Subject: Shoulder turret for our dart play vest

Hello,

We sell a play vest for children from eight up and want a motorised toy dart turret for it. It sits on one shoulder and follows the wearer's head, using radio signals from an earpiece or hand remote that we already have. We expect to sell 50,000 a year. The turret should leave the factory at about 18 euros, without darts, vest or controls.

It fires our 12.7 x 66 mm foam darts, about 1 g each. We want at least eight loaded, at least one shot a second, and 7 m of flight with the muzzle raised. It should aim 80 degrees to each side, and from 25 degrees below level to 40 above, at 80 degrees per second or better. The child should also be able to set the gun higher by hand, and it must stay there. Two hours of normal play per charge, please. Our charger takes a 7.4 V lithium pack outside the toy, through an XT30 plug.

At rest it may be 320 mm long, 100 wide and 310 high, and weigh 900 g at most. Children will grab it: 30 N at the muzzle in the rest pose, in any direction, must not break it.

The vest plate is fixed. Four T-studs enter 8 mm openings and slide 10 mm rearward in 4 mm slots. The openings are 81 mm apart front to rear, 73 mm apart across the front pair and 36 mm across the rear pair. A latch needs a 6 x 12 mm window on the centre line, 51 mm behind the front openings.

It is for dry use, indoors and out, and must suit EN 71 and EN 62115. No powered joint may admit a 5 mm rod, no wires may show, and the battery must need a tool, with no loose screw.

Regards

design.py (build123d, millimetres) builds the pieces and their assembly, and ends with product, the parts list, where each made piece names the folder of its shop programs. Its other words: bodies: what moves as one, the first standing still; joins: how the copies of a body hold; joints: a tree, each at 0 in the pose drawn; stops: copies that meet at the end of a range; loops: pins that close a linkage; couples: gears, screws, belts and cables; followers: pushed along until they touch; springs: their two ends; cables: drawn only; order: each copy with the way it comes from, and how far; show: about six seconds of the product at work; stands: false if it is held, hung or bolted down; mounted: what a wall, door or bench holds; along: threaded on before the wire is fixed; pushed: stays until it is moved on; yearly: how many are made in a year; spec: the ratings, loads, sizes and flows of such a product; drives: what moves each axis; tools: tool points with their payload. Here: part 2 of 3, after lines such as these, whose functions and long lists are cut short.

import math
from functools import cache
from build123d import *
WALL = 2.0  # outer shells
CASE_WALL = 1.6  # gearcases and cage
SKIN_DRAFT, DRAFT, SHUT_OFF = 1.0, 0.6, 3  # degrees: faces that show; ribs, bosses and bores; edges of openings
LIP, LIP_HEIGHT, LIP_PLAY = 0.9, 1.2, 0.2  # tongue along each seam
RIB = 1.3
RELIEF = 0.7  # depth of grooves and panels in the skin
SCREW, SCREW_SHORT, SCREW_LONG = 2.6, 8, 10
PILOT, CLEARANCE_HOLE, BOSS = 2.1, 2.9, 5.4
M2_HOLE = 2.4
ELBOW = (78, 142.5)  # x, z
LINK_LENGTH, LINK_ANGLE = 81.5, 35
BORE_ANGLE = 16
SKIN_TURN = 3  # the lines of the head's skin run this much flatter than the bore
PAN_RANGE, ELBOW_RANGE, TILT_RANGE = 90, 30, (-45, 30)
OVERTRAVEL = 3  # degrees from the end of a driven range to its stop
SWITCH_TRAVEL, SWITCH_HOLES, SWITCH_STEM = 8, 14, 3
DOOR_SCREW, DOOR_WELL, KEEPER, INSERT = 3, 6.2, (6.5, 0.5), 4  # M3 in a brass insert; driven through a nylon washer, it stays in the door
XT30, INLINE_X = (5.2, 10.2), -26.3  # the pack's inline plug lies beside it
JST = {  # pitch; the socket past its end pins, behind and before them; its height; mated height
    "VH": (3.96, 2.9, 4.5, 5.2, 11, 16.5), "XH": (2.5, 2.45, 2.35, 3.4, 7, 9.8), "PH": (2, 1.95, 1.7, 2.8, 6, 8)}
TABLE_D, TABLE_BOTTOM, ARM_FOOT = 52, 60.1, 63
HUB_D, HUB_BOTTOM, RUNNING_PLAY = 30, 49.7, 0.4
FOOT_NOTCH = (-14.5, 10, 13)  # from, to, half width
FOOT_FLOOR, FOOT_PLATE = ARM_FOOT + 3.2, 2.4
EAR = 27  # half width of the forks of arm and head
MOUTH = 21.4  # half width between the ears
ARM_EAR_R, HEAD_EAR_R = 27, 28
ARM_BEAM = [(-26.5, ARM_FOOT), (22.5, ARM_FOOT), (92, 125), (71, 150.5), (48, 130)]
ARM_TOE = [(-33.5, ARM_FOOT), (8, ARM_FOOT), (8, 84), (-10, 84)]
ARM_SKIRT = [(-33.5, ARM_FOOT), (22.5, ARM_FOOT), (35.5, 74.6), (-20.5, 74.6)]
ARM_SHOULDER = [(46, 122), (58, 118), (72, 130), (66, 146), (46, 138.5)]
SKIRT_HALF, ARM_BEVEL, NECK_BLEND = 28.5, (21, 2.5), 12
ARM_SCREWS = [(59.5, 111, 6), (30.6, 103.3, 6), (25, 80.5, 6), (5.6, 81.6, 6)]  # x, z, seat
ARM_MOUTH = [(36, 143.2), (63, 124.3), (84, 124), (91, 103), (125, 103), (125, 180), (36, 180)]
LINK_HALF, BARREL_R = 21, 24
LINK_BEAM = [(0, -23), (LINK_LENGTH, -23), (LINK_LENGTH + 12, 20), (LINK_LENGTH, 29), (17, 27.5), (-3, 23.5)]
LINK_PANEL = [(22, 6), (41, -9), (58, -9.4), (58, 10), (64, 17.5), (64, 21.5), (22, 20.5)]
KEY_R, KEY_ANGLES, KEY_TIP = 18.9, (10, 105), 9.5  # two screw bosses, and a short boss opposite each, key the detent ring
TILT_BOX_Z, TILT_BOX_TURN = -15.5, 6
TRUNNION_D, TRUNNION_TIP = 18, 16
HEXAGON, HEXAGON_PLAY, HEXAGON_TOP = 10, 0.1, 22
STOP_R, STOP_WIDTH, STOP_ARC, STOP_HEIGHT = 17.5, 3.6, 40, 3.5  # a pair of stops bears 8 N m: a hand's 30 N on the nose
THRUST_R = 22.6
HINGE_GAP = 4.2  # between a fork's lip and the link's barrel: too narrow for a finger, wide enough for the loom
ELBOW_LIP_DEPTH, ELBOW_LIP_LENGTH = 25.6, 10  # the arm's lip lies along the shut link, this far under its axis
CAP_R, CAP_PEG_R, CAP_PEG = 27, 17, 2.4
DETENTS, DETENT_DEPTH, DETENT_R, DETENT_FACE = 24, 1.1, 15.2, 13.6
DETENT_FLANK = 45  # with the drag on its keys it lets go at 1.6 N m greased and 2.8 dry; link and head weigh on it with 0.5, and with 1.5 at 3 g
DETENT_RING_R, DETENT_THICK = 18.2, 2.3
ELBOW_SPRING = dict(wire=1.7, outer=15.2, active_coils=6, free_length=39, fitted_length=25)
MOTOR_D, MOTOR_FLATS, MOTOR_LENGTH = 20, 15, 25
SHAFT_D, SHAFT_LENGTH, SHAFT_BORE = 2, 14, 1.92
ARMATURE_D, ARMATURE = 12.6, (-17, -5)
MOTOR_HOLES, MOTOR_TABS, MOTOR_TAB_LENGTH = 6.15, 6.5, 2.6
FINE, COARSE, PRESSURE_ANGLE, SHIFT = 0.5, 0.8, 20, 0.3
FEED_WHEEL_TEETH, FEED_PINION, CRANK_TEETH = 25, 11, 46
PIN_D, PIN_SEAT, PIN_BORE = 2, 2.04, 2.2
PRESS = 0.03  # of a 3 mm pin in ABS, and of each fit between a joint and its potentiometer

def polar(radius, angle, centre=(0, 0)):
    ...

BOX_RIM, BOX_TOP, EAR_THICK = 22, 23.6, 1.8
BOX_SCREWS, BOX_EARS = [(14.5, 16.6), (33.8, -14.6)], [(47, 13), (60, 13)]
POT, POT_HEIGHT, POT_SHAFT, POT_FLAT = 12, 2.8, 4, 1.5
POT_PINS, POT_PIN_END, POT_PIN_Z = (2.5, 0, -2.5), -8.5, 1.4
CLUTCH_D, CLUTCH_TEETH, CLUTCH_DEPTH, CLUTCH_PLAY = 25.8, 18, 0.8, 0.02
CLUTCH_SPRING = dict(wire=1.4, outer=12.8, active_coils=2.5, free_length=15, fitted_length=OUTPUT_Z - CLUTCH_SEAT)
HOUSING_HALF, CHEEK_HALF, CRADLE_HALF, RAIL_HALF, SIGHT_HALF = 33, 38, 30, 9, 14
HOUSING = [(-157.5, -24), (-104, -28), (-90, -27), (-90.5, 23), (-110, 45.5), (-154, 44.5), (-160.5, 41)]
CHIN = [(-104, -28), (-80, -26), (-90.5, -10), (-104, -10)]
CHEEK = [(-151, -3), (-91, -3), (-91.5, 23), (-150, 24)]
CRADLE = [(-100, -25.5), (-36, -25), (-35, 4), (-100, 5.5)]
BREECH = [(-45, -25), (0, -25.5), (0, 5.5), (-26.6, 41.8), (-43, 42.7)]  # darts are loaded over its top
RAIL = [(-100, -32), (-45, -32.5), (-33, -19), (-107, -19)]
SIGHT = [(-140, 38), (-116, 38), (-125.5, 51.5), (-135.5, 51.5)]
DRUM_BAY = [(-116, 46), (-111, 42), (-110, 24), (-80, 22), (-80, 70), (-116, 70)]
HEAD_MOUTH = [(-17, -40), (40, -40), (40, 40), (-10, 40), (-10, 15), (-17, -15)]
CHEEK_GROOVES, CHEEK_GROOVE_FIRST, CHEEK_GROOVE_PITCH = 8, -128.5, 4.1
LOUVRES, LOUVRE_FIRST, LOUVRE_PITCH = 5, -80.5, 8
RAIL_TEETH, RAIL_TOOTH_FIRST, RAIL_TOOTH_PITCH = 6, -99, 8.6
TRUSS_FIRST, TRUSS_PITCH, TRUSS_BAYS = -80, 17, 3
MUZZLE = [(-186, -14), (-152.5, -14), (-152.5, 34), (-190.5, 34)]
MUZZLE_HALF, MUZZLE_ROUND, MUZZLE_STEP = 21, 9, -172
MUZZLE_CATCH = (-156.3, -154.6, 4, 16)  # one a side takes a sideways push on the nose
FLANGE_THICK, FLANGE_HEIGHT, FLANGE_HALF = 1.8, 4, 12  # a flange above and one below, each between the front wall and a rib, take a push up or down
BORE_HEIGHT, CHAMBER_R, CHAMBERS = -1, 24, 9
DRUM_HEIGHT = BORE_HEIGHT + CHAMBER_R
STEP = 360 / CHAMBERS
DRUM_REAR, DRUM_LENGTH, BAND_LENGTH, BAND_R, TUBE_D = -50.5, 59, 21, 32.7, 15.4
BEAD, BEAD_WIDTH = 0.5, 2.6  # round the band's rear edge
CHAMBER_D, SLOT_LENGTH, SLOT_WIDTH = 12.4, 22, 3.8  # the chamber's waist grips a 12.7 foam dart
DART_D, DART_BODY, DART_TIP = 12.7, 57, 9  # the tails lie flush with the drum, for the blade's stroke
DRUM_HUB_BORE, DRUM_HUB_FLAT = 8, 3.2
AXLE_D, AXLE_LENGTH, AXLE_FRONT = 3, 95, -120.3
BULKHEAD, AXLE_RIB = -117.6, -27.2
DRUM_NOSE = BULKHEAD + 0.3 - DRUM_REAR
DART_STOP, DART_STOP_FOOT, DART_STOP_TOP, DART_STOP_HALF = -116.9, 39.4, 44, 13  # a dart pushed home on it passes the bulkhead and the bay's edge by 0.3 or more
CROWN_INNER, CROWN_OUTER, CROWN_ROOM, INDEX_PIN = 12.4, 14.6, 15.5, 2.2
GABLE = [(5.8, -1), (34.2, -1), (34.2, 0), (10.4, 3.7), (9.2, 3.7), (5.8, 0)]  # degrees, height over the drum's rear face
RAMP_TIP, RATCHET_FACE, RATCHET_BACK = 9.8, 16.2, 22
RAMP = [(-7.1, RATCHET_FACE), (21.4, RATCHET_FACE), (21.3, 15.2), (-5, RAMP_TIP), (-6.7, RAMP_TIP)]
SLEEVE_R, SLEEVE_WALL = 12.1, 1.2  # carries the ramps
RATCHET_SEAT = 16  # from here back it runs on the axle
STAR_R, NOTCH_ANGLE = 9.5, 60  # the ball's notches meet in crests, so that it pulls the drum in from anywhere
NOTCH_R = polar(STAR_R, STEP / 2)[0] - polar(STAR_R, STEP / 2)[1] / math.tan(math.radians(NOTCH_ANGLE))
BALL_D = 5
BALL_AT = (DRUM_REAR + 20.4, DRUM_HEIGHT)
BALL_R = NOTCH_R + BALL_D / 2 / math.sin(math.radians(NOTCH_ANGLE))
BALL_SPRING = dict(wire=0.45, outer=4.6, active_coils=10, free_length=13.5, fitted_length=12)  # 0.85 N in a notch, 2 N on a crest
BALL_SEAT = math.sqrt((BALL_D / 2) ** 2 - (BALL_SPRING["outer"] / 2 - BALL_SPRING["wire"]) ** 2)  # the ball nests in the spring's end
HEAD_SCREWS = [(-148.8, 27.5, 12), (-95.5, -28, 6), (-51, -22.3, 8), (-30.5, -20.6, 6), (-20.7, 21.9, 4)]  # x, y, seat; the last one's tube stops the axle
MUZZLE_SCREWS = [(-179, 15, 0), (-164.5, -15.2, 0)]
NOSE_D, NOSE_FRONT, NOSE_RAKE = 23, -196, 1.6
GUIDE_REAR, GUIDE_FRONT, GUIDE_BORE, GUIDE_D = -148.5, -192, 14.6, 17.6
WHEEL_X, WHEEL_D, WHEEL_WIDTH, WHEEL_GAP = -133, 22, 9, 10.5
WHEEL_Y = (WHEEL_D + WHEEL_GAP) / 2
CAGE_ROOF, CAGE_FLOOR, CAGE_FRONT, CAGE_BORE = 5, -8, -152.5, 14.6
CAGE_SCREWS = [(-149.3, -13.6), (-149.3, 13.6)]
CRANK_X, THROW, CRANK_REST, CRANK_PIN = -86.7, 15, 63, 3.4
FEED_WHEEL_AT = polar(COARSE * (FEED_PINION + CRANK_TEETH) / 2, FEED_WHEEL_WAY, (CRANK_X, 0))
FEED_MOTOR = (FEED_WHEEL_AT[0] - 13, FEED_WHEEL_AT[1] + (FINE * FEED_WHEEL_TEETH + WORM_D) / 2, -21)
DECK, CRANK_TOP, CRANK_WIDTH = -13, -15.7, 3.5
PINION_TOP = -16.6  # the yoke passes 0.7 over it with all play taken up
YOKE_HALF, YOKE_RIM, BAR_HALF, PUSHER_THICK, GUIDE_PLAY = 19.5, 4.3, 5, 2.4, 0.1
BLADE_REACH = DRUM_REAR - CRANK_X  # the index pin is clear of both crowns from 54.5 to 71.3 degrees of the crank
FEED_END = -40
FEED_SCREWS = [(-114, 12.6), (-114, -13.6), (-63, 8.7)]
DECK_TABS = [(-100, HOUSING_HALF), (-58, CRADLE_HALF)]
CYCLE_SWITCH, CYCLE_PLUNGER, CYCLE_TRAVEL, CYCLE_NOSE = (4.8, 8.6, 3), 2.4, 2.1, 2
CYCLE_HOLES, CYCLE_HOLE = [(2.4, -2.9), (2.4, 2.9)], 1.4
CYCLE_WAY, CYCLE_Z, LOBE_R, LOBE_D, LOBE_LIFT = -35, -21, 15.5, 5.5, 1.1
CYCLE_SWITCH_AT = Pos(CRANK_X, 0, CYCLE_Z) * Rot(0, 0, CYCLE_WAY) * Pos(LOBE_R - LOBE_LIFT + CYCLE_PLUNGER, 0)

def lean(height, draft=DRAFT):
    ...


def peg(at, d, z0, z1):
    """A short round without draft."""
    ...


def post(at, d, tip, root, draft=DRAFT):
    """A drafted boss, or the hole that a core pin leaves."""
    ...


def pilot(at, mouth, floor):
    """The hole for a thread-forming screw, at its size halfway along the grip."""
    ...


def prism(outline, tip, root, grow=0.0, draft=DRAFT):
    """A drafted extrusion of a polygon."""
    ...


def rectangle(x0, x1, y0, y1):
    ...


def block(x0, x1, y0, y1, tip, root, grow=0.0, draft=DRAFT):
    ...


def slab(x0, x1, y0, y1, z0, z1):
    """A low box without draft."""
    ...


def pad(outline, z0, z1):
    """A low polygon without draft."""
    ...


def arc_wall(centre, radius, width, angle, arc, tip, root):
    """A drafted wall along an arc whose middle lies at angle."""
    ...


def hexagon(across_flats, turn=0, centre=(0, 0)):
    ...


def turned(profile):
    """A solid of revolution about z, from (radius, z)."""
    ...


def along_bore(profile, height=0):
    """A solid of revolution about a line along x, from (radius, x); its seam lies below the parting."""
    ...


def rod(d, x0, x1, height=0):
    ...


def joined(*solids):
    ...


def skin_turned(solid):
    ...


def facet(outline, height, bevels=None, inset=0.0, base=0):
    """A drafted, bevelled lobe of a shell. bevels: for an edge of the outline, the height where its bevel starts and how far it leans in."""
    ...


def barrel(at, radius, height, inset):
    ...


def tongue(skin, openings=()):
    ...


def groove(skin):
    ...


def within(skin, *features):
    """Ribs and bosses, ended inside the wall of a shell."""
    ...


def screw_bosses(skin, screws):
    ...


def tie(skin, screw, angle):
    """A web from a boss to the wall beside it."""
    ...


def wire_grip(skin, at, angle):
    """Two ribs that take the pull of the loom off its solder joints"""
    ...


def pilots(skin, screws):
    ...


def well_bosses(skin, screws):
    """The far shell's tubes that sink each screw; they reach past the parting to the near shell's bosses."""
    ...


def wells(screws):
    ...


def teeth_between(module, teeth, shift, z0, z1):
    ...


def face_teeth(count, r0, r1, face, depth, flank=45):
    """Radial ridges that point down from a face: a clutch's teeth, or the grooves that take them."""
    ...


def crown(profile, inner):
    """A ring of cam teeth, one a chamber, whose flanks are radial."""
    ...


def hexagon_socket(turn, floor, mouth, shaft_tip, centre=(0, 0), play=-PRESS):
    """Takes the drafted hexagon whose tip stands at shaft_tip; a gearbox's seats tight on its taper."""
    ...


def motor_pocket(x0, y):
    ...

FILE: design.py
def coil(spring):
    with BuildPart() as tube:
        with BuildSketch():
            Circle(spring["outer"] / 2)
            Circle(spring["outer"] / 2 - spring["wire"], mode=Mode.SUBTRACT)
        extrude(amount=spring["fitted_length"])
    return tube.part


def make_clutch_spring():
    return coil(CLUTCH_SPRING)


def make_elbow_spring():
    return coil(ELBOW_SPRING)


def make_ball_spring():
    return coil(BALL_SPRING)


# ======== Arm and link. A shell is drawn with its parting on z = 0 and its outside toward +z; far shells are mirrored.

def ear_features(centre, stops):
    """Inside an ear: the trunnion, a thrust ring and two stop lugs."""
    wall = EAR - WALL + 0.5
    ring = post(centre, 2 * THRUST_R + 0.6, MOUTH - 0.1, wall) - post(centre, 2 * (THRUST_R - RIB), wall, MOUTH - 0.1)
    trunnion = post(centre, TRUNNION_D, TRUNNION_TIP, wall)
    trunnion = trunnion.chamfer(0.5, None, trunnion.edges().group_by(Axis.Z)[0])
    return [trunnion, ring] + [arc_wall(centre, STOP_R, STOP_WIDTH, a, STOP_ARC, EAR - WALL - STOP_HEIGHT, wall) for a in stops]


def trunnion_hollow(centre, hexagon_turn, near, play=-PRESS):
    if near:
        return hexagon_socket(hexagon_turn, EAR - WALL, TRUNNION_TIP, HEXAGON_TOP, centre, play)
    return post(centre, TRUNNION_D - 5, EAR - WALL, TRUNNION_TIP)


@cache
def arm_skin(inset=0.0):
    return joined(facet(ARM_BEAM, EAR, {1: (24.5, 1.5), 4: ARM_BEVEL}, inset), facet(ARM_TOE, EAR, {2: (21, 1.5), 3: (21, 5)}, inset),
                  facet(ARM_SKIRT, SKIRT_HALF, {1: (24.5, 2.4), 2: (EAR, 1.6), 3: (21, 6.3)}, inset), facet(ARM_SHOULDER, EAR, {4: ARM_BEVEL}, inset),
                  barrel(ELBOW, ARM_EAR_R, EAR, inset))


def neck_blend():
    """Rounds the corner where the beam's front rises into the shoulder."""
    (x0, z0), (x1, z1), (start, run) = ARM_BEAM[0], ARM_BEAM[-1], ARM_BEVEL
    turn = 90 - math.degrees(math.atan2(z1 - z0, x1 - x0))
    x = ARM_SHOULDER[0][0]
    centre = (x - NECK_BLEND, z0 + (x - x0) * (z1 - z0) / (x1 - x0) + NECK_BLEND * math.tan(math.radians(turn / 2)))
    foot = NECK_BLEND + 0.05
    knee = foot + lean(start, SKIN_DRAFT)
    section = Face(Wire.make_polygon([(r, 0, z) for r, z in ((foot, 0), (knee + run + WALL, 0), (knee + run + WALL, EAR), (knee + run, EAR), (knee, start))]))
    return Solid.revolve(section, turn, Axis.Z).moved(Pos(*centre) * Rot(0, 0, -turn))


def arm_openings():
    return [prism(ARM_MOUTH, MOUTH, -2, draft=SHUT_OFF), block(*FOOT_NOTCH[:2], ARM_FOOT - 3, FOOT_FLOOR + 1, FOOT_NOTCH[2], -2, draft=SHUT_OFF)]


def elbow_lip():
    """Turns in from the arm's front wall and keeps fingers out of the elbow; its edge is round for the loom"""
    edge = math.sqrt((BARREL_R + HINGE_GAP + RIB / 2) ** 2 - ELBOW_LIP_DEPTH ** 2)
    with BuildPart() as lip:
        with BuildSketch():
            with Locations((-edge - ELBOW_LIP_LENGTH / 2, -ELBOW_LIP_DEPTH)):
                SlotCenterToCenter(ELBOW_LIP_LENGTH, RIB + 2 * lean(EAR))
        extrude(amount=EAR, taper=DRAFT)
    return lip.part.mirror(Plane.XY).moved(Pos(*ELBOW, EAR) * Rot(0, 0, -LINK_ANGLE))


ARM_STOPS = (180 - LINK_ANGLE + STOP_ARC, 180 - LINK_ANGLE - ELBOW_RANGE - STOP_ARC)
ELBOW_CAP_TURN = 270


def arm_shell(near):
    with BuildPart() as shell:
        add([arm_skin(), neck_blend()])
        add(arm_skin(WALL), mode=Mode.SUBTRACT)
        add(block(-40, 40, ARM_FOOT, FOOT_FLOOR, 0, SKIRT_HALF, draft=SKIN_DRAFT) & arm_skin(LIP))  # the floor is thicker where it is clamped
        add(arm_openings(), mode=Mode.SUBTRACT)
        add(ear_features(ELBOW, ARM_STOPS) + within(arm_skin, elbow_lip()))
        add([trunnion_hollow(ELBOW, -LINK_ANGLE, near, HEXAGON_PLAY), peg(ELBOW, CLEARANCE_HOLE, MOUTH, EAR)], mode=Mode.SUBTRACT)
        add(peg(polar(CAP_PEG_R, ELBOW_CAP_TURN, ELBOW), CAP_PEG + 0.1, EAR - WALL, EAR), mode=Mode.SUBTRACT)
        add(peg((4, 69.5), 3, SKIRT_HALF - RELIEF, SKIRT_HALF), mode=Mode.SUBTRACT)  # dimple in the skirt
        if near:
            add([tongue(arm_skin, arm_openings()), *screw_bosses(arm_skin, ARM_SCREWS)])
            add(pilots(arm_skin, ARM_SCREWS), mode=Mode.SUBTRACT)
        else:
            add(well_bosses(arm_skin, ARM_SCREWS))
            add([groove(arm_skin), *wells(ARM_SCREWS)], mode=Mode.SUBTRACT)
            mirror(about=Plane.XY, mode=Mode.REPLACE)
    return shell.part


def make_near_arm_shell():
    return arm_shell(near=True)


def make_far_arm_shell():
    return arm_shell(near=False)


LINK_END = (LINK_LENGTH, 0)
LINK_SCREWS = [(50, -17.2, 0)] + [(*polar(KEY_R, a, LINK_END), 0) for a in KEY_ANGLES]
KEY_POSTS = [(*polar(KEY_R, a + 180, LINK_END), KEY_TIP) for a in KEY_ANGLES]
TILT_BOX = Pos(0, 0, TILT_BOX_Z) * Rot(0, 0, TILT_BOX_TURN)
SPRING_FLOOR = DETENT_FACE - DETENT_THICK - ELBOW_SPRING["fitted_length"]


@cache
def link_skin(inset=0.0):
    return joined(facet(LINK_BEAM, LINK_HALF, {0: (18, 10), 3: (17, 5.5)}, inset), barrel((0, 0), BARREL_R, LINK_HALF, inset), barrel(LINK_END, BARREL_R, LINK_HALF, inset))


def link_openings(near):
    """Windows for the wires in both barrels"""
    sector = lambda centre, a0, a1: [polar(19, a0, centre), polar(29, a0, centre), polar(29, a1, centre), polar(19, a1, centre)]
    return [prism(sector(LINK_END, 282, 318), 5, -2, draft=SHUT_OFF)] + [prism(sector((0, 0), 178, 216), 15, -2, draft=SHUT_OFF)] * near


def link_bores(near, grow=0.0):
    floor = lambda centre: TRUNNION_TIP - 0.3 if centre == LINK_END and not near else TRUNNION_TIP
    return [post(centre, TRUNNION_D + RUNNING_PLAY + 2 * grow, floor(centre), LINK_HALF + 1) for centre in ((0, 0), LINK_END)]


def link_shell(near):
    wall, bearing = LINK_HALF - WALL + 0.5, TRUNNION_D + RUNNING_PLAY + 2 * WALL
    ears = [tuple((TILT_BOX * Pos(*ear)).position)[:2] for ear in BOX_EARS]
    with BuildPart() as shell:
        add(link_skin())
        add([link_skin(WALL), *link_openings(near)], mode=Mode.SUBTRACT)
        # sunk side panel, and three dashes on the upper bevel
        with BuildSketch(Plane.XY.offset(LINK_HALF)):
            Polygon(*LINK_PANEL, align=None)
        extrude(amount=-RELIEF, mode=Mode.SUBTRACT)
        add([block(x, x + 5, 25.2, 26.6, 15, LINK_HALF) - link_skin(RELIEF) for x in (31, 42, 53)], mode=Mode.SUBTRACT)
        # bearings of the trunnions, and the lugs that meet those of the ears
        add([post((0, 0), bearing, TRUNNION_TIP, wall), post(LINK_END, bearing, TRUNNION_TIP if near else -SPRING_FLOOR, wall)])
        add(link_bores(near), mode=Mode.SUBTRACT)
        add([arc_wall(centre, STOP_R, STOP_WIDTH, angle, STOP_ARC, LINK_HALF + STOP_HEIGHT, LINK_HALF - 0.5) for centre, angle in (((0, 0), 0), (LINK_END, 180))])
        if near:
            add([tongue(link_skin, link_openings(near)), *screw_bosses(link_skin, LINK_SCREWS), *tie(link_skin, LINK_SCREWS[0], -90), *tie(link_skin, LINK_SCREWS[1], KEY_ANGLES[0])])
            add(within(link_skin, *[post(at, BOSS, TILT_BOX_Z + BOX_TOP, wall) for at in ears]))
            add(within(link_skin, *[post(at, BOSS + 2 * lean(KEY_TIP), KEY_TIP, wall) for at in KEY_POSTS]) + tie(link_skin, KEY_POSTS[1], KEY_ANGLES[1] + 180))
            add(wire_grip(link_skin, (43, -11.45), 4))
            add(pilots(link_skin, LINK_SCREWS + KEY_POSTS + [(*at, TILT_BOX_Z + BOX_TOP) for at in ears]), mode=Mode.SUBTRACT)
        else:
            add(well_bosses(link_skin, LINK_SCREWS))
            add(peg(LINK_END, 11.4, -SPRING_FLOOR - 2.5, -SPRING_FLOOR) - peg(LINK_END, 8.4, 0, wall))  # centres the spring
            add([block(x, x + RIB, -5, 12, -TILT_BOX_Z, wall) for x in (22, 50)])  # carry the gearcase
            add([groove(link_skin), *wells(LINK_SCREWS)], mode=Mode.SUBTRACT)
            mirror(about=Plane.XY, mode=Mode.REPLACE)
    return shell.part


def make_near_link_shell():
    return link_shell(near=True)


def make_far_link_shell():
    return link_shell(near=False)


def make_detent_wheel():
    """Keyed to the arm by its hexagon"""
    with BuildPart() as wheel:
        add(peg((0, 0), 2 * DETENT_R, DETENT_FACE + CLUTCH_PLAY, TRUNNION_TIP - 0.05))
        add(face_teeth(DETENTS, 11, DETENT_R - 0.3, DETENT_FACE + CLUTCH_PLAY, DETENT_DEPTH, DETENT_FLANK))
        add([prism(hexagon(HEXAGON), HEXAGON_TOP, TRUNNION_TIP - 0.1), post((0, 0), 10, 6, DETENT_FACE + CLUTCH_PLAY)])
        chamfer(wheel.edges().group_by(Axis.Z)[-1], 0.5)
        add(post((0, 0), 5.6, 6, HEXAGON_TOP), mode=Mode.SUBTRACT)
    return wheel.part


def make_detent_ring():
    """Slides, greased, on two opposed pairs of bosses in the link"""
    with BuildPart() as ring:
        with BuildSketch(Plane.XY.offset(DETENT_FACE)):
            Circle(DETENT_RING_R)
            Circle(5.3, mode=Mode.SUBTRACT)
            with Locations(*[polar(KEY_R, a + turn) for a in KEY_ANGLES for turn in (0, 180)]):
                Circle(BOSS / 2 + 0.3, mode=Mode.SUBTRACT)
        extrude(amount=-DETENT_THICK)
        add(face_teeth(DETENTS, 10.6, DETENT_R + 0.1, DETENT_FACE, DETENT_DEPTH, DETENT_FLANK), mode=Mode.SUBTRACT)
    return ring.part


CAP_RIM = [(CAP_R - 1.8, 0), (CAP_R, 0), (CAP_R - 0.1, 1.2), (22.6, 5.6), (21.5, 5.6), (21.3, 7.5), (20.7, 8)]
CAP_INSIDE = [(19.5, 6.3), (19.7, 4.1), (21.9, 3.9), (CAP_R - 1.9, 0.6)]
TILT_CAP_FACE = [(12.6, 8), (12, 4.6), (7.8, 4.6), (7.5, 6), (5.1, 6), (5, 7.8), (3.4, 7.8), (3.1, WALL), (CLEARANCE_HOLE / 2, WALL), (CLEARANCE_HOLE / 2, 0)]
TILT_CAP_UNDER = [(4.8, 0), (5, 2.9), (13.4, 2.9), (14, 6.3)]
ELBOW_CAP_FACE = [(12, 8), (11.7, 7.4), (11, 7.4), (10.7, 8), (9.5, 8), (9.1, 5), (6, 5), (5.7, 8.4), (3.7, 8.4), (3.5, 7.8), (2.7, 7.8), (2.5, 8.4), (0, 8.4)]
ELBOW_CAP_UNDER = [(0, 6.7), (PILOT / 2, 6.7), (PILOT / 2, 0), (2.7, 0), (2.8, 6.3), (4.1, 6.3), (4.3, 3.3), (10.6, 3.3), (11.1, 6.1)]


def cap_peg():
    """Keeps a cap from turning"""
    pin = post((CAP_PEG_R, 0), CAP_PEG, -1.8, 6.5)
    return pin.chamfer(0.4, None, pin.edges().group_by(Axis.Z)[0])


def make_tilt_cap():
    """With a spoked recess, a ring round the open hub."""
    with BuildPart() as cap:
        with BuildSketch(Plane.XZ):
            Polygon(*CAP_RIM, *TILT_CAP_FACE, *TILT_CAP_UNDER, *CAP_INSIDE, align=None)
        revolve(axis=Axis.Z)
        with PolarLocations(0, 4):
            add(block(4.4, 12.8, -1.9, 1.9, 6.8, 4))
        add(cap_peg())
    return cap.part


def make_elbow_cap():
    """With a closed hub; it is screwed on from inside the ear."""
    with BuildPart() as cap:
        with BuildSketch(Plane.XZ):
            Polygon(*CAP_RIM, *ELBOW_CAP_FACE, *ELBOW_CAP_UNDER, *CAP_INSIDE, align=None)
        revolve(axis=Axis.Z)
        add(cap_peg())
    return cap.part


# ======== Head

@cache
def head_skin(inset=0.0):
    cheek = facet(CHEEK, CHEEK_HALF, {0: (HOUSING_HALF, 7), 1: (35, 3), 2: (35.5, 3), 3: (HOUSING_HALF, 19)}, inset, base=26)
    return skin_turned(joined(
        facet(HOUSING, HOUSING_HALF, {0: (24, 2.5), 1: (24, 2.5), 6: (14, 7.5)}, inset), facet(CHIN, HOUSING_HALF, {0: (24, 2.5), 1: (CRADLE_HALF, 3)}, inset), cheek,
        facet(CRADLE, CRADLE_HALF, {0: (22, 7), 1: (EAR, 2)}, inset), facet(BREECH, EAR, {0: (16, 7), 3: (15, 18)}, inset), barrel((0, 0), HEAD_EAR_R, EAR, inset),
        facet(RAIL, RAIL_HALF, None, inset), facet(SIGHT, SIGHT_HALF, None, inset)))


@cache
def muzzle_skin(inset=0.0):
    """The muzzle block; its rear end is open."""
    (foot, bottom), (rear, _), (_, top), (brow, _) = MUZZLE
    height = MUZZLE_HALF - inset
    side = inset + lean(height, SKIN_DRAFT)
    with BuildPart() as muzzle:
        with BuildSketch(Plane.YZ.offset(brow - 1)) as section:
            Polygon((bottom + inset, 0), (top - inset, 0), (top - side, height), (bottom + side, height), align=None)
            fillet(section.vertices().group_by(Axis.Y)[-1], MUZZLE_ROUND - inset)
        extrude(amount=rear - brow + 10)
        ends = [(foot, bottom - 1), (rear + 2 * inset, bottom - 1), (rear + 2 * inset, top + 1), (brow, top + 1)]
        add(prism(ends, MUZZLE_HALF + 1, 0, -inset - lean(MUZZLE_HALF + 1, SKIN_DRAFT), SKIN_DRAFT), mode=Mode.INTERSECT)
    return skin_turned(muzzle.part)


def head_openings():
    """The fork for the link, the drum's bay, and the windows for the muzzle, the crowns and the pusher."""
    tips = CHAMBER_R + DART_D / 2 + 0.6
    bay = along_bore([(0, BULKHEAD), (tips, BULKHEAD), (tips, -111), (BAND_R + 1, -110.5), (BAND_R + 1, -48), (0, -48)], DRUM_HEIGHT)
    bay = bay & block(BULKHEAD + 0.3, -49, -20, 70, CHEEK_HALF, -2)
    window = muzzle_skin(-0.2).fuse(muzzle_skin(-0.2).moved(Pos(0, 0, -2)) & slab(-200, -140, -40, 40, -2, 0))
    open_top = skin_turned(prism(DRUM_BAY, CHEEK_HALF + 1, -2, draft=SHUT_OFF)) & block(BULKHEAD + 0.45, -49, -20, 80, CHEEK_HALF + 1, -2)
    return [skin_turned(prism(HEAD_MOUTH, MOUTH, -2, draft=SHUT_OFF)), open_top, bay, window,
            rod(2 * CROWN_ROOM, -50, -41, DRUM_HEIGHT) & slab(-60, -30, 0, 50, -2, 30), block(-50, -41, -5, 12, 2.2, -2)]


def tilt_lip():
    """Turns up from the head's floor at the edge of the fork and keeps fingers out of the tilt hinge"""
    fork = HEAD_MOUTH[0][0]
    edge = fork - lean(MOUTH, SHUT_OFF)
    top = -math.sqrt((BARREL_R + HINGE_GAP) ** 2 - edge ** 2)
    return skin_turned(block(edge - RIB, fork, BREECH[1][1], top, 0, MOUTH))


def head_relief():
    """Grooves, louvres, the truss and the dimples in the side of the head."""
    cuts = []
    for k in range(CHEEK_GROOVES):
        x = CHEEK_GROOVE_FIRST + CHEEK_GROOVE_PITCH * k
        cuts.append(slab(x - 0.6, x + 0.6, 5, 19.2, CHEEK_HALF - RELIEF, CHEEK_HALF))
    for k in range(LOUVRES):
        x = LOUVRE_FIRST + LOUVRE_PITCH * k
        cuts.append(prism([(x - 4.4, -10), (x - 2.6, -10), (x + 1, 1.5), (x - 0.8, 1.5)], CRADLE_HALF - RELIEF, CRADLE_HALF))
    cuts.append(peg((-95, -14), 3, HOUSING_HALF - RELIEF, HOUSING_HALF))
    cuts.append(pad([(-135, 28.5), (-133.8, 28.5), (-132.6, 32), (-115, 32), (-115, 33.2), (-133.5, 33.2)], HOUSING_HALF - RELIEF / 2, HOUSING_HALF))
    cuts.append(prism([(-95.5, -28.2), (-93, -31.4), (-91.6, -31.4), (-94.1, -28.2)], RAIL_HALF - RELIEF, RAIL_HALF))
    cuts = [skin_turned(cut) for cut in cuts] + [skin_turned(post((-34, 34.5), 3.4, 15, EAR)) - head_skin(RELIEF)]
    for k in range(TRUSS_BAYS):
        x = TRUSS_FIRST + TRUSS_PITCH * k
        triangles = [[(x + 3, -23.4), (x + 11.5, -19), (x + 0.5, -19)], [(x + 6.5, -23.4), (x + 17.5, -23.4), (x + 15, -19)]][:1 if k == TRUSS_BAYS - 1 else 2]
        cuts += [skin_turned(prism([(min(u, -39), w) for u, w in corners], 21, CRADLE_HALF + 1)) - head_skin(RELIEF) for corners in triangles]
    return cuts


FRONT_RAKE = math.degrees(math.atan2(HOUSING[0][0] - HOUSING[-1][0], HOUSING[-1][1] - HOUSING[0][1]))
FRONT_WALL = Rot(0, 0, SKIN_TURN) * Pos(*HOUSING[0]) * Rot(0, 0, FRONT_RAKE)  # its outside is x = 0
FLANGE_FRONT = WALL + lean(FLANGE_HALF, SKIN_DRAFT) + 0.15
FLANGE_ROOTS = [(MUZZLE[0][1] - HOUSING[0][1] - 0.2, -1), (MUZZLE[2][1] - HOUSING[0][1] - 0.1, 1)]  # where the muzzle's floor and roof cross that wall


def muzzle_flanges():
    return [block(FLANGE_FRONT, FLANGE_FRONT + FLANGE_THICK, *sorted((y - side, y + side * FLANGE_HEIGHT)), FLANGE_HALF, 0, draft=SKIN_DRAFT).moved(FRONT_WALL) for y, side in FLANGE_ROOTS]


def dart_stop():
    """A wall on the housing's top, ahead of the chambers that are loaded"""
    face, foot = DART_STOP - lean(DART_STOP_HALF), BULKHEAD - 0.2
    outline = [(foot - 1.8, DART_STOP_FOOT - 1), (foot, DART_STOP_FOOT - 1), (foot, DART_STOP_FOOT), (face, DART_STOP_FOOT + 1.4), (face, DART_STOP_TOP), (face - CASE_WALL, DART_STOP_TOP)]
    return prism(outline, DART_STOP_HALF, 0)


def over_dart_stop():
    """The room round that wall, which the mould's cavity fills."""
    return block(BULKHEAD - 3, BULKHEAD + 3, DART_STOP_FOOT, DART_STOP_TOP + 2, 0, CHEEK_HALF + 2, draft=SKIN_DRAFT)


def head_ribs():
    """Bulkhead and rib that carry the axle, its front stop, ledges for the cage, ribs behind the muzzle's flanges, and pockets for the feed's deck"""
    top = CHEEK_HALF
    roof, floor = BORE_HEIGHT + CAGE_ROOF + CASE_WALL + 0.1, BORE_HEIGHT + CAGE_FLOOR - CASE_WALL - 0.1
    ribs = [block(BULKHEAD - RIB, BULKHEAD, -8, 45, 0, top), block(AXLE_RIB, AXLE_RIB + RIB, DRUM_HEIGHT - 6, 45, 0, top),
            block(WHEEL_X - 7, WHEEL_X + 7, roof + 0.15, roof + 0.15 + RIB, 25, top), block(WHEEL_X - 7, WHEEL_X + 7, floor - RIB, floor, 23, top),
            block(WHEEL_X - 11.6, WHEEL_X - 10.3, -7, 2, 25, top)]
    axle_rear = AXLE_FRONT + AXLE_LENGTH
    ribs.append(block(AXLE_FRONT - 1.2, BULKHEAD - 0.5, DRUM_HEIGHT - RIB / 2, DRUM_HEIGHT + RIB / 2, 0, top))
    behind = FLANGE_FRONT + FLANGE_THICK + 0.35
    ribs += [block(behind, behind + RIB, *sorted((y + side * 0.4, y + side * 14)), 0, top).moved(FRONT_WALL) for y, side in FLANGE_ROOTS]
    for x, half in DECK_TABS:
        slot = (x - 4.1, x + 4.1, DECK - 0.1, DECK + CASE_WALL + 0.1)
        ribs.append(block(*slot, half - 6.5, top, RIB) - block(*slot, top, half - 6.5 - 0.01, -lean(top - half + WALL)))
    notches = [rod(CAGE_BORE + 2 * CASE_WALL + 0.3, -125, -110, BORE_HEIGHT), rod(AXLE_D + 0.1, AXLE_FRONT - 0.2, axle_rear + 0.2, DRUM_HEIGHT)]
    return within(head_skin, *[rib.cut(*notches) for rib in ribs])


def muzzle_catch(grow=0.0):
    return skin_turned(block(*MUZZLE_CATCH, MUZZLE_HALF - WALL, MUZZLE_HALF + 1.2, grow))


HEAD_STOPS = [BORE_ANGLE - LINK_ANGLE + end + side * (OVERTRAVEL + STOP_ARC) for end, side in zip(TILT_RANGE, (-1, 1))]
TILT_CAP_TURN = 185
HEAD_GRIP = (-38.5, -8)
GUARD_FRONT, GUARD_UNDER, GUARD_TIP = -43, 9, 9  # a rib from the breech's front wall keeps the loom's slack loop off the ratchet's ramps


def head_shell(near):
    ball_floor = BALL_R + BALL_SEAT + BALL_SPRING["fitted_length"]
    ball_boss = post(BALL_AT, BALL_D + 2.6, STAR_R - 1, EAR) - rod(2 * STAR_R + 0.6, -40, -20, DRUM_HEIGHT)
    loop_guard = block(GUARD_FRONT, DRUM_REAR + RATCHET_FACE, GUARD_UNDER, GUARD_UNDER + RIB, GUARD_TIP, CHEEK_HALF)
    with BuildPart() as shell:
        add(head_skin())
        add(head_skin(WALL), mode=Mode.SUBTRACT)
        add(within(head_skin, tilt_lip()))
        for cut in head_openings():
            add(cut, mode=Mode.SUBTRACT)
        add(head_relief(), mode=Mode.SUBTRACT)
        for k in range(RAIL_TEETH):
            x = RAIL_TOOTH_FIRST + RAIL_TOOTH_PITCH * k
            add(skin_turned(block(x, x + (4.5 if k < RAIL_TEETH - 1 else 10), -33.2, -31.5, RAIL_HALF - 1, 0)))
        add([*head_ribs(), muzzle_catch(), dart_stop()])
        # the ear with the boss of the cap's screw
        add(ear_features((0, 0), HEAD_STOPS))
        add(trunnion_hollow((0, 0), BORE_ANGLE - LINK_ANGLE + TILT_BOX_TURN, near), mode=Mode.SUBTRACT)
        add(post((0, 0), BOSS - 0.2, EAR + WALL - SCREW_SHORT - 0.2, EAR - 1))
        add([peg((0, 0), PILOT, TRUNNION_TIP, EAR), peg(polar(CAP_PEG_R, TILT_CAP_TURN), CAP_PEG + 0.1, EAR - WALL, EAR)], mode=Mode.SUBTRACT)
        if near:
            add([tongue(head_skin, head_openings()), *screw_bosses(head_skin, HEAD_SCREWS), *tie(head_skin, HEAD_SCREWS[2], SKIN_TURN - 90), *tie(head_skin, HEAD_SCREWS[-1], 39)])
            add(within(head_skin, ball_boss, loop_guard) + wire_grip(head_skin, HEAD_GRIP, 90))
            add([*pilots(head_skin, HEAD_SCREWS), post(BALL_AT, BALL_D + 0.05, ball_floor, STAR_R - 2)], mode=Mode.SUBTRACT)
        else:
            x, y, _ = HEAD_SCREWS[-1]
            add(well_bosses(head_skin, HEAD_SCREWS) + within(head_skin, block(AXLE_RIB + 0.5, x, y - 2.3, y + 2.3, AXLE_D, CHEEK_HALF)))  # a web ties the axle's stop to its rib
            add([groove(head_skin), *wells(HEAD_SCREWS)], mode=Mode.SUBTRACT)
            mirror(about=Plane.XY, mode=Mode.REPLACE)
    return shell.part


def make_near_head_shell():
    return head_shell(near=True)


def make_far_head_shell():
    return head_shell(near=False)


def nose_bore(grow=0.0):
    """The guide tube's seat, relieved round its gate."""
    seat = GUIDE_D / 2 + lean(GUIDE_REAR - GUIDE_FRONT) + 0.1 + grow
    return along_bore([(0, NOSE_FRONT - 5), (8 + grow, NOSE_FRONT - 5), (8 + grow, GUIDE_FRONT - 0.5), (seat + 0.4, GUIDE_FRONT),
                       (seat + 0.4, GUIDE_FRONT + 1.6), (seat, GUIDE_FRONT + 2), (seat, -180), (0, -180)], BORE_HEIGHT)


def muzzle_half(near):
    face = MUZZLE_HALF
    nose_side = [(NOSE_FRONT + NOSE_RAKE, BORE_HEIGHT - 12), (-186.5, BORE_HEIGHT - 12), (-188.5, BORE_HEIGHT + 12), (NOSE_FRONT - NOSE_RAKE, BORE_HEIGHT + 12)]
    with BuildPart() as half:
        add(muzzle_skin())
        add(rod(NOSE_D, NOSE_FRONT - 5, -180, BORE_HEIGHT) & prism(nose_side, NOSE_D, 0))
        add([skin_turned(block(-190.2, -187, 33, 36.3, 5, 0)), skin_turned(block(-185.6, -182.2, -15.8, -12.5, 5, 0))])  # sights
        add(muzzle_flanges())
        add([muzzle_skin(WALL), nose_bore()], mode=Mode.SUBTRACT)
        # a raised pad with two grooves, a sunk panel with five, the step between them, and the slots along top and bottom
        add(skin_turned(slab(-184.5, MUZZLE_STEP - 1, 4, 15, face - 0.5, face + RELIEF)))
        relief = [slab(x, x + 1, 5.5, 13.5, face + 0.2, face + 1) for x in (-180.5, -178.3)]
        relief += [slab(MUZZLE_STEP + 1, -159.5, 3, 16, face - 0.4, face)] + [slab(-169.5 + 1.9 * k, -168.6 + 1.9 * k, 5, 14, face - 0.9, face) for k in range(5)]
        add([skin_turned(cut) for cut in relief], mode=Mode.SUBTRACT)
        lines = [block(MUZZLE_STEP - 0.5, MUZZLE_STEP + 0.5, -12.4, 32.6, 14, face + 1), block(-173, -159, 30.3, 32, 14, face + 1), block(-184, -157, -11.6, -10.6, 14, face + 1)]
        for line in lines:
            add(skin_turned(line) - muzzle_skin(RELIEF), mode=Mode.SUBTRACT)
        add(muzzle_catch(0.15), mode=Mode.SUBTRACT)
        if near:
            add(screw_bosses(muzzle_skin, MUZZLE_SCREWS))
            add(pilots(muzzle_skin, MUZZLE_SCREWS), mode=Mode.SUBTRACT)
        else:
            add(well_bosses(muzzle_skin, MUZZLE_SCREWS))
            add(wells(MUZZLE_SCREWS), mode=Mode.SUBTRACT)
            mirror(about=Plane.XY, mode=Mode.REPLACE)
    return half.part


def make_near_muzzle_half():
    return muzzle_half(near=True)


def make_far_muzzle_half():
    return muzzle_half(near=False)


def make_guide_tube():
    """From the cage to the nose"""
    length = GUIDE_REAR - GUIDE_FRONT
    with BuildPart() as tube:
        add(post((0, 0), GUIDE_D, 0, length))
        add(post((0, 0), GUIDE_BORE + 0.4, 0, length), mode=Mode.SUBTRACT)
    return tube.part


# ======== Drum: its axis is z, its rear face z = 0, the bottom chamber lies on +x

CHAMBER_AT = (CHAMBER_R, 0)
WAIST = -DRUM_LENGTH / 2

def drum_hollow(grow=0.0):
    """The room between the hub and the chambers, open to the front."""
    with BuildPart() as hollow:
        add(post((0, 0), 42 + 2 * grow, -WALL + grow, -DRUM_LENGTH))
        with PolarLocations(0, CHAMBERS):
            add(post(CHAMBER_AT, TUBE_D + 0.3 - 2 * grow, -DRUM_LENGTH, 0), mode=Mode.SUBTRACT)
    return hollow.part


def drum_key(tip, root, grow=0.0):
    return post((0, 0), DRUM_HUB_BORE + 2 * grow, tip, root) & block(-6, DRUM_HUB_FLAT + grow, -6, 6, tip, root)


def blade_slot():
    return block(15.2, CHAMBER_R, -1.6, 1.6, -SLOT_LENGTH, 0)


def make_drum():
    front, band, nose = -DRUM_LENGTH, BAND_LENGTH - DRUM_LENGTH, DRUM_NOSE
    with BuildPart() as drum:
        # the band with its front plate, and the chambers' tubes on their web
        with BuildSketch(Plane.XZ):
            Polygon((0, front), (BAND_R - 0.25, front), (BAND_R, band - BEAD_WIDTH), (BAND_R + BEAD, band - BEAD_WIDTH), (BAND_R + BEAD, band - 0.9), (BAND_R - 0.4, band),
                    (BAND_R - 1.8, band), (BAND_R - 2, front + WALL), (25.9, front + WALL), (25.2, 0), (0, 0), align=None)
        revolve(axis=Axis.Z)
        with PolarLocations(0, CHAMBERS):
            add(post(CHAMBER_AT, TUBE_D, 0, front + WALL))
        add(drum_hollow(), mode=Mode.SUBTRACT)
        # hub with three ribs; the ratchet's flatted spigot goes in at the rear
        add(post((0, 0), 10.2, nose, -1))
        with PolarLocations(0, 3, start_angle=STEP / 2):
            add(block(4, 22, -0.6, 0.6, -34, -1))
        add([drum_key(nose + 3, 0, -lean(nose + 3)), peg((0, 0), AXLE_D + 0.2, nose, nose + 3)], mode=Mode.SUBTRACT)
        # chambers with their waists, the funnel, and the slots for the blade and the index pin, flared at their mouths
        with PolarLocations(0, CHAMBERS):
            add([post(CHAMBER_AT, CHAMBER_D, WAIST, 0), post(CHAMBER_AT, CHAMBER_D, WAIST, front)], mode=Mode.SUBTRACT)
        add(turned([(24.5, 0), (34, -10), (34, 0)]), mode=Mode.SUBTRACT)
        flare = Face(Wire.make_polygon([(0, y, z) for y, z in ((-1.5, -1.3), (1.5, -1.3), (2.9, 0), (2.9, 3), (-2.9, 3), (-2.9, 0))]))
        lead_ins = [Solid.extrude(flare, (6, 0, 0)).moved(Pos(CROWN_OUTER + 0.4, 0, 0)), Solid.extrude(flare, (6, 0, -6.3)).moved(Pos(27, 0, -2.6))]
        with PolarLocations(0, CHAMBERS):
            add([*lead_ins, block(CHAMBER_R, 34, -SLOT_WIDTH / 2, SLOT_WIDTH / 2, -SLOT_LENGTH, 0), blade_slot(), slab(CROWN_INNER - 0.7, 16, -1.35, 1.35, -WALL, 0)], mode=Mode.SUBTRACT)
        add(crown(GABLE, CROWN_INNER))
    return drum.part


def ratchet_hollow(grow=0.0):
    """Cores out the star from behind."""
    return post((0, 0), 2 * (NOTCH_R - 1.1 + grow), RATCHET_FACE - grow, RATCHET_BACK) - post((0, 0), AXLE_D + 3.4 - 2 * grow, RATCHET_BACK + 2, RATCHET_FACE - 1)


def make_ratchet():
    """A sleeve with the ramps round it, and behind it the star for the ball"""
    web = RATCHET_FACE - CASE_WALL
    star = [corner for k in range(CHAMBERS) for corner in (polar(NOTCH_R, STEP * k - 90), polar(STAR_R, STEP * (k + 0.5) - 90))]
    with BuildPart() as ratchet:
        add(post((0, 0), 2 * SLEEVE_R, RAMP_TIP, RATCHET_FACE))
        add(crown(RAMP, SLEEVE_R - 0.5))
        add(post((0, 0), 2 * (SLEEVE_R - SLEEVE_WALL), web, RAMP_TIP), mode=Mode.SUBTRACT)
        add([post((0, 0), 9.4, 0, web), drum_key(-7, 0, 0.02 - lean(7))])
        add(prism(star, RATCHET_BACK, RATCHET_FACE, -lean(DRUM_REAR + RATCHET_BACK - BALL_AT[0])))
        add(ratchet_hollow(), mode=Mode.SUBTRACT)
        add(peg((0, 0), AXLE_D + 3, RATCHET_BACK, AXLE_RIB - 0.3 - DRUM_REAR))
        add([peg((0, 0), AXLE_D + 0.2, RATCHET_SEAT, 25), post((0, 0), AXLE_D + 0.5, RATCHET_SEAT, -7)], mode=Mode.SUBTRACT)
    return ratchet.part


# ======== Flywheel cage: x along the bore, z upward from its axis

WHEELS = [(WHEEL_X, -WHEEL_Y), (WHEEL_X, WHEEL_Y)]
MOTOR_SCREWS = [(x + side * MOTOR_HOLES, y) for x, y in WHEELS for side in (-1, 1)]


def cage_rooms(depth, grow=0.0):
    socket, bore = GUIDE_D / 2 + 0.1 + grow, CAGE_BORE / 2 + grow
    way = along_bore([(0, CAGE_FRONT - 2), (socket, CAGE_FRONT - 2), (socket, GUIDE_REAR), (bore, GUIDE_REAR + 0.4), (bore, BULKHEAD + 2), (0, BULKHEAD + 2)])
    return [way] + [post(at, WHEEL_D + 1.2 + 2 * grow, depth + grow, 0) for at in WHEELS]


def cage_half(depth):
    """Half of the dart's way, and a drum for each wheel."""
    collar, tube = GUIDE_D / 2 + CASE_WALL, CAGE_BORE / 2 + CASE_WALL
    way = along_bore([(0, CAGE_FRONT - 1), (collar, CAGE_FRONT - 1), (collar, GUIDE_REAR + 1), (tube, GUIDE_REAR + 2.5), (tube, BULKHEAD + 1), (0, BULKHEAD + 1)])
    return [way & block(CAGE_FRONT + 0.15, BULKHEAD - 0.15, -12, 12, 12, 0)] + [post(at, WHEEL_D + 1.2 + 2 * CASE_WALL, depth + CASE_WALL, 0) for at in WHEELS]


def make_cage():
    with BuildPart() as cage:
        add(cage_half(CAGE_ROOF) + [solid for x, y in CAGE_SCREWS for solid in (post((x, y), BOSS + 1, 8, 0), block(x, x + 5, y - 2.4, y + 2.4, CAGE_ROOF + 1.2, 0))])
        add(cage_rooms(CAGE_ROOF), mode=Mode.SUBTRACT)
        with BuildSketch(Plane.XY.offset(CAGE_ROOF)):
            with Locations(*WHEELS):
                Circle(3.05)  # pilots the motor's bush
            with Locations(*MOTOR_SCREWS):
                Circle(M2_HOLE / 2)
        extrude(amount=CASE_WALL, mode=Mode.SUBTRACT)
        add([pilot(at, 0, 8) for at in CAGE_SCREWS], mode=Mode.SUBTRACT)
    return cage.part


def make_cage_lid():
    with BuildPart() as lid:
        add(cage_half(-CAGE_FLOOR) + [peg(at, BOSS + 1.4, 0, WALL) for at in CAGE_SCREWS])
        add(cage_rooms(-CAGE_FLOOR) + [peg(at, CLEARANCE_HOLE, 0, WALL) for at in CAGE_SCREWS], mode=Mode.SUBTRACT)
        mirror(about=Plane.XY, mode=Mode.REPLACE)
    return lid.part


def make_flywheel():
    r, h = WHEEL_D / 2, WHEEL_WIDTH / 2
    with BuildPart() as wheel:
        with BuildSketch(Plane.XZ):
            Polygon((SHAFT_BORE / 2, -h - 0.5), (2.7, -h - 0.5), (2.8, -0.9), (r - 1.7, -0.9), (r - 1.6, -h), (r - 0.1, -h), (r, 0), (r - 0.1, h), (r - 1.6, h),
                    (r - 1.7, 0.9), (2.8, 0.9), (2.7, 3), (SHAFT_BORE / 2, 3), align=None)
        revolve(axis=Axis.Z)
    return wheel.part


# ======== Feed

FEED_POCKET = motor_pocket(FEED_MOTOR[0] - MOTOR_LENGTH - 0.2, FEED_MOTOR[1])
CRANK_FLOOR = CRANK_TOP - CRANK_WIDTH - 2.6
CRANK_FOOT = CRANK_FLOOR + 0.5
YOKE_ROOM = rectangle(CRANK_X - THROW - YOKE_RIM - 0.6, CRANK_X + THROW + YOKE_RIM + 0.6, -YOKE_HALF - 0.2, YOKE_HALF + 0.2)
FEED_PIN_Z, CRANK_PIN_Z, CRANK_AXLE = -25.6, -25.2, 8
CRANK_ROOF = CRANK_PIN_Z + CRANK_AXLE + 0.2  # the blind bore traps the axle


def feed_rooms(grow=0.0):
    """Motor, worm, crank, the pusher's channel and the switch, each down to its own floor."""
    length, width, height = CYCLE_SWITCH
    worm = rectangle(FEED_MOTOR[0] + CASE_WALL, FEED_WHEEL_AT[0] + 7.2, FEED_WHEEL_AT[1] - 7.2, FEED_MOTOR[1] + 3.8)
    rooms = [(FEED_POCKET, FEED_MOTOR[2] - MOTOR_FLATS / 2), (worm, -24.8), (YOKE_ROOM, CRANK_FLOOR),
             (rectangle(CRANK_X, FEED_END - CASE_WALL, -BAR_HALF - GUIDE_PLAY, BAR_HALF + GUIDE_PLAY), CRANK_TOP + 0.1)]
    switch = block(-0.2, length + 0.2, -width / 2 - 0.2, width / 2 + 0.2, -height / 2 - grow, CRANK_FLOOR - CYCLE_Z, grow)
    return [prism(room, floor - grow, DECK, grow) for room, floor in rooms] + [switch.moved(CYCLE_SWITCH_AT)]


def feed_notches():
    x, y, z = FEED_MOTOR
    return [block(x - 1, x + 3, y - 3.1, y + 3.1, z - 3.1, DECK), block(x - MOTOR_LENGTH - 4, x - MOTOR_LENGTH + 1, y - 7.6, y + 7.6, z - 5.3, DECK, draft=SHUT_OFF),
            block(FEED_END - 4, FEED_END + 2, -BAR_HALF - GUIDE_PLAY, BAR_HALF + GUIDE_PLAY, CRANK_TOP + 0.1, DECK),
            block(YOKE_ROOM[1][0] - 1, YOKE_ROOM[1][0] + 4, -18, -8, CRANK_FLOOR, DECK, draft=SHUT_OFF)]


def make_feed_case():
    with BuildPart() as case:
        add(feed_rooms(CASE_WALL) + [post(at, BOSS, DECK - 8, DECK) for at in FEED_SCREWS])
        add(post((CRANK_X, 0), 6, CRANK_PIN_Z - 1, CRANK_FLOOR))
        add(feed_rooms() + feed_notches(), mode=Mode.SUBTRACT)
        add([peg(FEED_WHEEL_AT, 5, -24.8, FEED_MOTOR[2] - 1.45), peg((CRANK_X, 0), 5.2, CRANK_FLOOR, CRANK_FOOT - 0.1)])
        add([peg(at, CYCLE_HOLE + PRESS, -CYCLE_SWITCH[2] / 2 - 0.5, 1).moved(CYCLE_SWITCH_AT) for at in CYCLE_HOLES])
        add([peg(FEED_WHEEL_AT, PIN_SEAT, FEED_PIN_Z, DECK), peg((CRANK_X, 0), AXLE_D - PRESS, CRANK_PIN_Z, DECK)], mode=Mode.SUBTRACT)
        add([pilot(at, DECK, DECK - 8) for at in FEED_SCREWS], mode=Mode.SUBTRACT)
    return case.part


def make_feed_deck():
    """Lid of the feed and floor of the drum's bay; its four tabs hang it in the head."""
    x, y, z = FEED_MOTOR
    front = x - MOTOR_LENGTH + 1
    with BuildPart() as deck:
        with BuildSketch(Plane.XY.offset(DECK)):
            Polygon((front, -7), (-120, -7), (-118, -21), (FEED_END - 10, -21), (FEED_END, -7), (FEED_END, 7), (FEED_END - 10, 21), (-118, 21), (-120, 17), (front, 17), align=None)
            for at, half in DECK_TABS:
                with Locations((at, 0)):
                    Rectangle(8, 2 * (half - WALL - 0.1))
            with Locations(*FEED_SCREWS):
                Circle(CLEARANCE_HOLE / 2, mode=Mode.SUBTRACT)
            Polygon(*rectangle(CRANK_X - THROW + BLADE_REACH - 2.2, FEED_END + 1, -1.8, 1.8), align=None, mode=Mode.SUBTRACT)
        extrude(amount=CASE_WALL)
        add([peg(FEED_WHEEL_AT, 4.6, PINION_TOP + 0.2, DECK), slab(x - 20, x - 4, y - 4, y + 4, z + MOTOR_FLATS / 2, DECK)])
        add(peg(FEED_WHEEL_AT, PIN_SEAT, PINION_TOP, DECK), mode=Mode.SUBTRACT)
    return deck.part


def make_feed_wheel():
    z = FEED_MOTOR[2]
    with BuildPart() as gear:
        add(teeth_between(FINE, FEED_WHEEL_TEETH, 0, z - 1.25, z + 1.25))
        add(teeth_between(COARSE, FEED_PINION, SHIFT, z + 1.25, PINION_TOP))
        add(peg((0, 0), PIN_BORE, z - 2, DECK), mode=Mode.SUBTRACT)
    return gear.part


LOBE_AT = polar(LOBE_R - LOBE_D / 2, CYCLE_WAY - CRANK_REST)


def make_crank_gear():
    """The crank pin stands on top; underneath, a hollow lobe presses the cycle switch at the rest."""
    with BuildPart() as gear:
        add(teeth_between(COARSE, CRANK_TEETH, -SHIFT, CRANK_TOP - CRANK_WIDTH, CRANK_TOP))
        add([peg((0, 0), 9.4, CRANK_FOOT, CRANK_TOP), peg((THROW, 0), CRANK_PIN, CRANK_TOP, DECK - 0.3), peg(LOBE_AT, LOBE_D, CRANK_FOOT, CRANK_TOP)])
        add([peg((0, 0), AXLE_D + 0.15, CRANK_FLOOR, CRANK_ROOF), peg(LOBE_AT, LOBE_D - 2 * RIB, CRANK_FLOOR, CRANK_TOP - CRANK_WIDTH)], mode=Mode.SUBTRACT)
    return gear.part


def make_pusher():
    """A cross slot for the crank pin, the blade that shoves the dart, and the index pin on top of it."""
    under, half, nose = CRANK_TOP + 0.15, INDEX_PIN / 2 + 0.1, 0.6
    blade = lambda back: [(back, half), (BLADE_REACH - half + nose, half), (BLADE_REACH - half, half - nose), (BLADE_REACH - half, nose - half), (BLADE_REACH - half + nose, -half), (back, -half)]
    blade_top = DRUM_HEIGHT - CROWN_ROOM - 0.5
    with BuildPart() as pusher:
        with BuildSketch(Plane.XY.offset(under)):
            RectangleRounded(2 * YOKE_RIM, 2 * YOKE_HALF, 1)
            Rectangle(BLADE_REACH + 4.8, 2 * BAR_HALF, align=(Align.MIN, Align.CENTER))
            SlotCenterToCenter(2 * THROW + 0.6, CRANK_PIN + 0.2, rotation=90, mode=Mode.SUBTRACT)
        extrude(amount=PUSHER_THICK)
        add(prism(blade(BLADE_REACH + 4.4), blade_top, under + 1))  # its front is chamfered to find the drum's slot
        add(peg((BLADE_REACH, 0), INDEX_PIN, blade_top, DRUM_HEIGHT - CROWN_INNER - 0.1))
    return pusher.part


# ======== Bought parts

def pan_head(d, length, head, height, point):
    with BuildPart() as screw:
        with BuildSketch(Plane.XZ):
            Polygon((0, -length), (point[0] / 2, -length), (d / 2, point[1] - length), (d / 2, 0), (head / 2, 0), (head / 2, 0.55 * height), (head / 3, height), (0, height), align=None)
        revolve(axis=Axis.Z)
        with BuildSketch(Plane.XY.offset(height)):
            Rectangle(head / 2, head / 8)
            Rectangle(head / 8, head / 2)
        extrude(amount=-height / 2, mode=Mode.SUBTRACT)
    return screw.part


def tapping_screw(length):
    return pan_head(SCREW, length, 4.9, 2.16, (0.5, 2.08))


def m2_screw(length):
    return pan_head(2, length, 4, 1.6, (1.5, 0.24))


def make_door_screw():
    return pan_head(DOOR_SCREW, 8, 5.6, 2.4, (2.3, 0.36))


def bush(outside, bore, z0, z1):
    with BuildPart() as ring:
        with BuildSketch(Plane.XY.offset(z0)):
            Circle(outside / 2)
            Circle(bore / 2, mode=Mode.SUBTRACT)
        extrude(amount=z1 - z0)
    return ring.part


def dowel(d, length):
    with BuildPart() as pin:
        Cylinder(d / 2, length, align=(Align.CENTER, Align.CENTER, Align.MIN))
        chamfer(pin.edges().filter_by(GeomType.CIRCLE), d / 10)
    return pin.part


def make_motor_can():
    with BuildPart() as can:
        with BuildSketch():
            Circle(MOTOR_D / 2)
            Rectangle(MOTOR_D, MOTOR_FLATS, mode=Mode.INTERSECT)
        extrude(amount=-MOTOR_LENGTH)
        add([peg((0, 0), 6, 0, 1.6), peg((0, 0), 10, -MOTOR_LENGTH - 2, -MOTOR_LENGTH)])
        add([slab(x - 0.25, x + 0.25, -1, 1, -MOTOR_LENGTH - MOTOR_TAB_LENGTH, -MOTOR_LENGTH) for x in (-MOTOR_TABS, MOTOR_TABS)])
        add([peg((0, 0), SHAFT_D + 0.06, -MOTOR_LENGTH, 2), peg((0, 0), ARMATURE_D + 0.6, ARMATURE[0] - 0.1, ARMATURE[1] + 0.1)] + [peg((x, 0), 2, -3.2, 0) for x in (-MOTOR_HOLES, MOTOR_HOLES)], mode=Mode.SUBTRACT)
    return can.part


def make_motor_rotor():
    with BuildPart() as rotor:
        add([peg((0, 0), SHAFT_D, 0.1 - MOTOR_LENGTH, SHAFT_LENGTH), peg((0, 0), ARMATURE_D, *ARMATURE)])
    return rotor.part


def make_potentiometer():
    with BuildPart() as body:
        add(slab(-POT / 2, POT / 2, -POT / 2, POT / 2, 0, POT_HEIGHT))
        add([slab(x - 0.5, x + 0.5, POT_PIN_END, -POT / 2, POT_PIN_Z - 0.2, POT_PIN_Z + 0.2) for x in POT_PINS])
        add(peg((0, 0), 6.1, 0, POT_HEIGHT), mode=Mode.SUBTRACT)
    return body.part


def make_potentiometer_rotor():
    with BuildPart() as rotor:
        add(peg((0, 0), 6, 0.1, POT_HEIGHT))
        add(peg((0, 0), POT_SHAFT, 0, POT_HEIGHT) - slab(POT_FLAT, 3, -3, 3, 0, POT_HEIGHT), mode=Mode.SUBTRACT)
    return rotor.part


def make_power_switch():
    """Its mounting face is z = 0."""
    with BuildPart() as body:
        add([slab(-3.5, 3.5, -SWITCH_HOLES - 3, SWITCH_HOLES + 3, -1.6, 0), slab(-3.5, 3.5, -10, 10, -7, 0)])
        add([slab(-1, 1, y - 0.25, y + 0.25, -10, -7) for y in (-4, 4)])
        travel = (SWITCH_TRAVEL + SWITCH_STEM) / 2
        add([slab(-1.55, 1.55, -travel, travel, -4, 0), slab(-2.55, 2.55, -travel, travel, -4, -1)], mode=Mode.SUBTRACT)
        add([peg((0, y), 2, -1.6, 0) for y in (-SWITCH_HOLES, SWITCH_HOLES)], mode=Mode.SUBTRACT)
    return body.part


def make_switch_slider():
    side = SWITCH_STEM / 2
    with BuildPart() as slider:
        add([slab(-side, side, -side, side, -3.95, WALL + 5.2), slab(-2.5, 2.5, -side, side, -3.95, -1.05)])
    return slider.part


def make_cycle_switch():
    """Its face is x = 0; the plunger points to -x."""
    length, width, height = CYCLE_SWITCH
    with BuildPart() as body:
        add(slab(0, length, -width / 2, width / 2, -height / 2, height / 2))
        add([slab(length, length + 3.5, y - 0.4, y + 0.4, -0.2, 0.2) for y in (-2, 2)])
        add([slab(0, 3.3, -1.05, 1.05, -0.75, 0.75)] + [peg(at, CYCLE_HOLE, -height, height) for at in CYCLE_HOLES], mode=Mode.SUBTRACT)
    return body.part


def make_switch_plunger():
    with BuildPart() as plunger:
        add([slab(CYCLE_NOSE / 2 - CYCLE_PLUNGER, 3.3 - CYCLE_TRAVEL, -CYCLE_NOSE / 2, CYCLE_NOSE / 2, -0.7, 0.7), peg((CYCLE_NOSE / 2 - CYCLE_PLUNGER, 0), CYCLE_NOSE, -0.7, 0.7)])
    return plunger.part


def plug_body(series, pins, wall, z0, z1):
    pitch, end, behind, before, *_ = JST[series]
    half = pitch * (pins - 1) / 2 + end - wall
    return slab(-half, half, wall - before, behind - wall, z0, z1)


def plug_key(series, half, z1):
    return slab(-half, half, -JST[series][3], 0, 2, z1)


def socket(series, pins):
    """JST top-entry socket; the middle of its pin row is the origin."""
    height = JST[series][4]
    with BuildPart() as shroud:
        add(plug_body(series, pins, 0, 0, height))
        add([plug_body(series, pins, 0.7, 1.5, height), plug_key(series, 0.7, height)], mode=Mode.SUBTRACT)
    return shroud.part


def plug(series, pins):
    height, mated = JST[series][4:]
    with BuildPart() as housing:
        add([plug_body(series, pins, 0.69, 1.5, mated), plug_body(series, pins, 0, height + 0.8, mated), plug_key(series, 0.6, mated)])
    return housing.part


def xt30_outline(inset=0.0):
    x, y, key = XT30[0] / 2 - inset, XT30[1] / 2 - inset, 1.4 - 0.6 * inset
    return [(-x, -y), (x, -y), (x, y - key), (x - key, y), (key - x, y), (-x, y - key)]


def make_battery_socket():
    """XT30 on the turret's lead; its mouth is z = 0."""
    with BuildPart() as housing:
        add([pad(xt30_outline(), -10, 0), *[peg((0, y), 2.4, -13, -10) for y in (-2.5, 2.5)]])
        add(pad(xt30_outline(0.7), -5.6, 0), mode=Mode.SUBTRACT)
    return housing.part
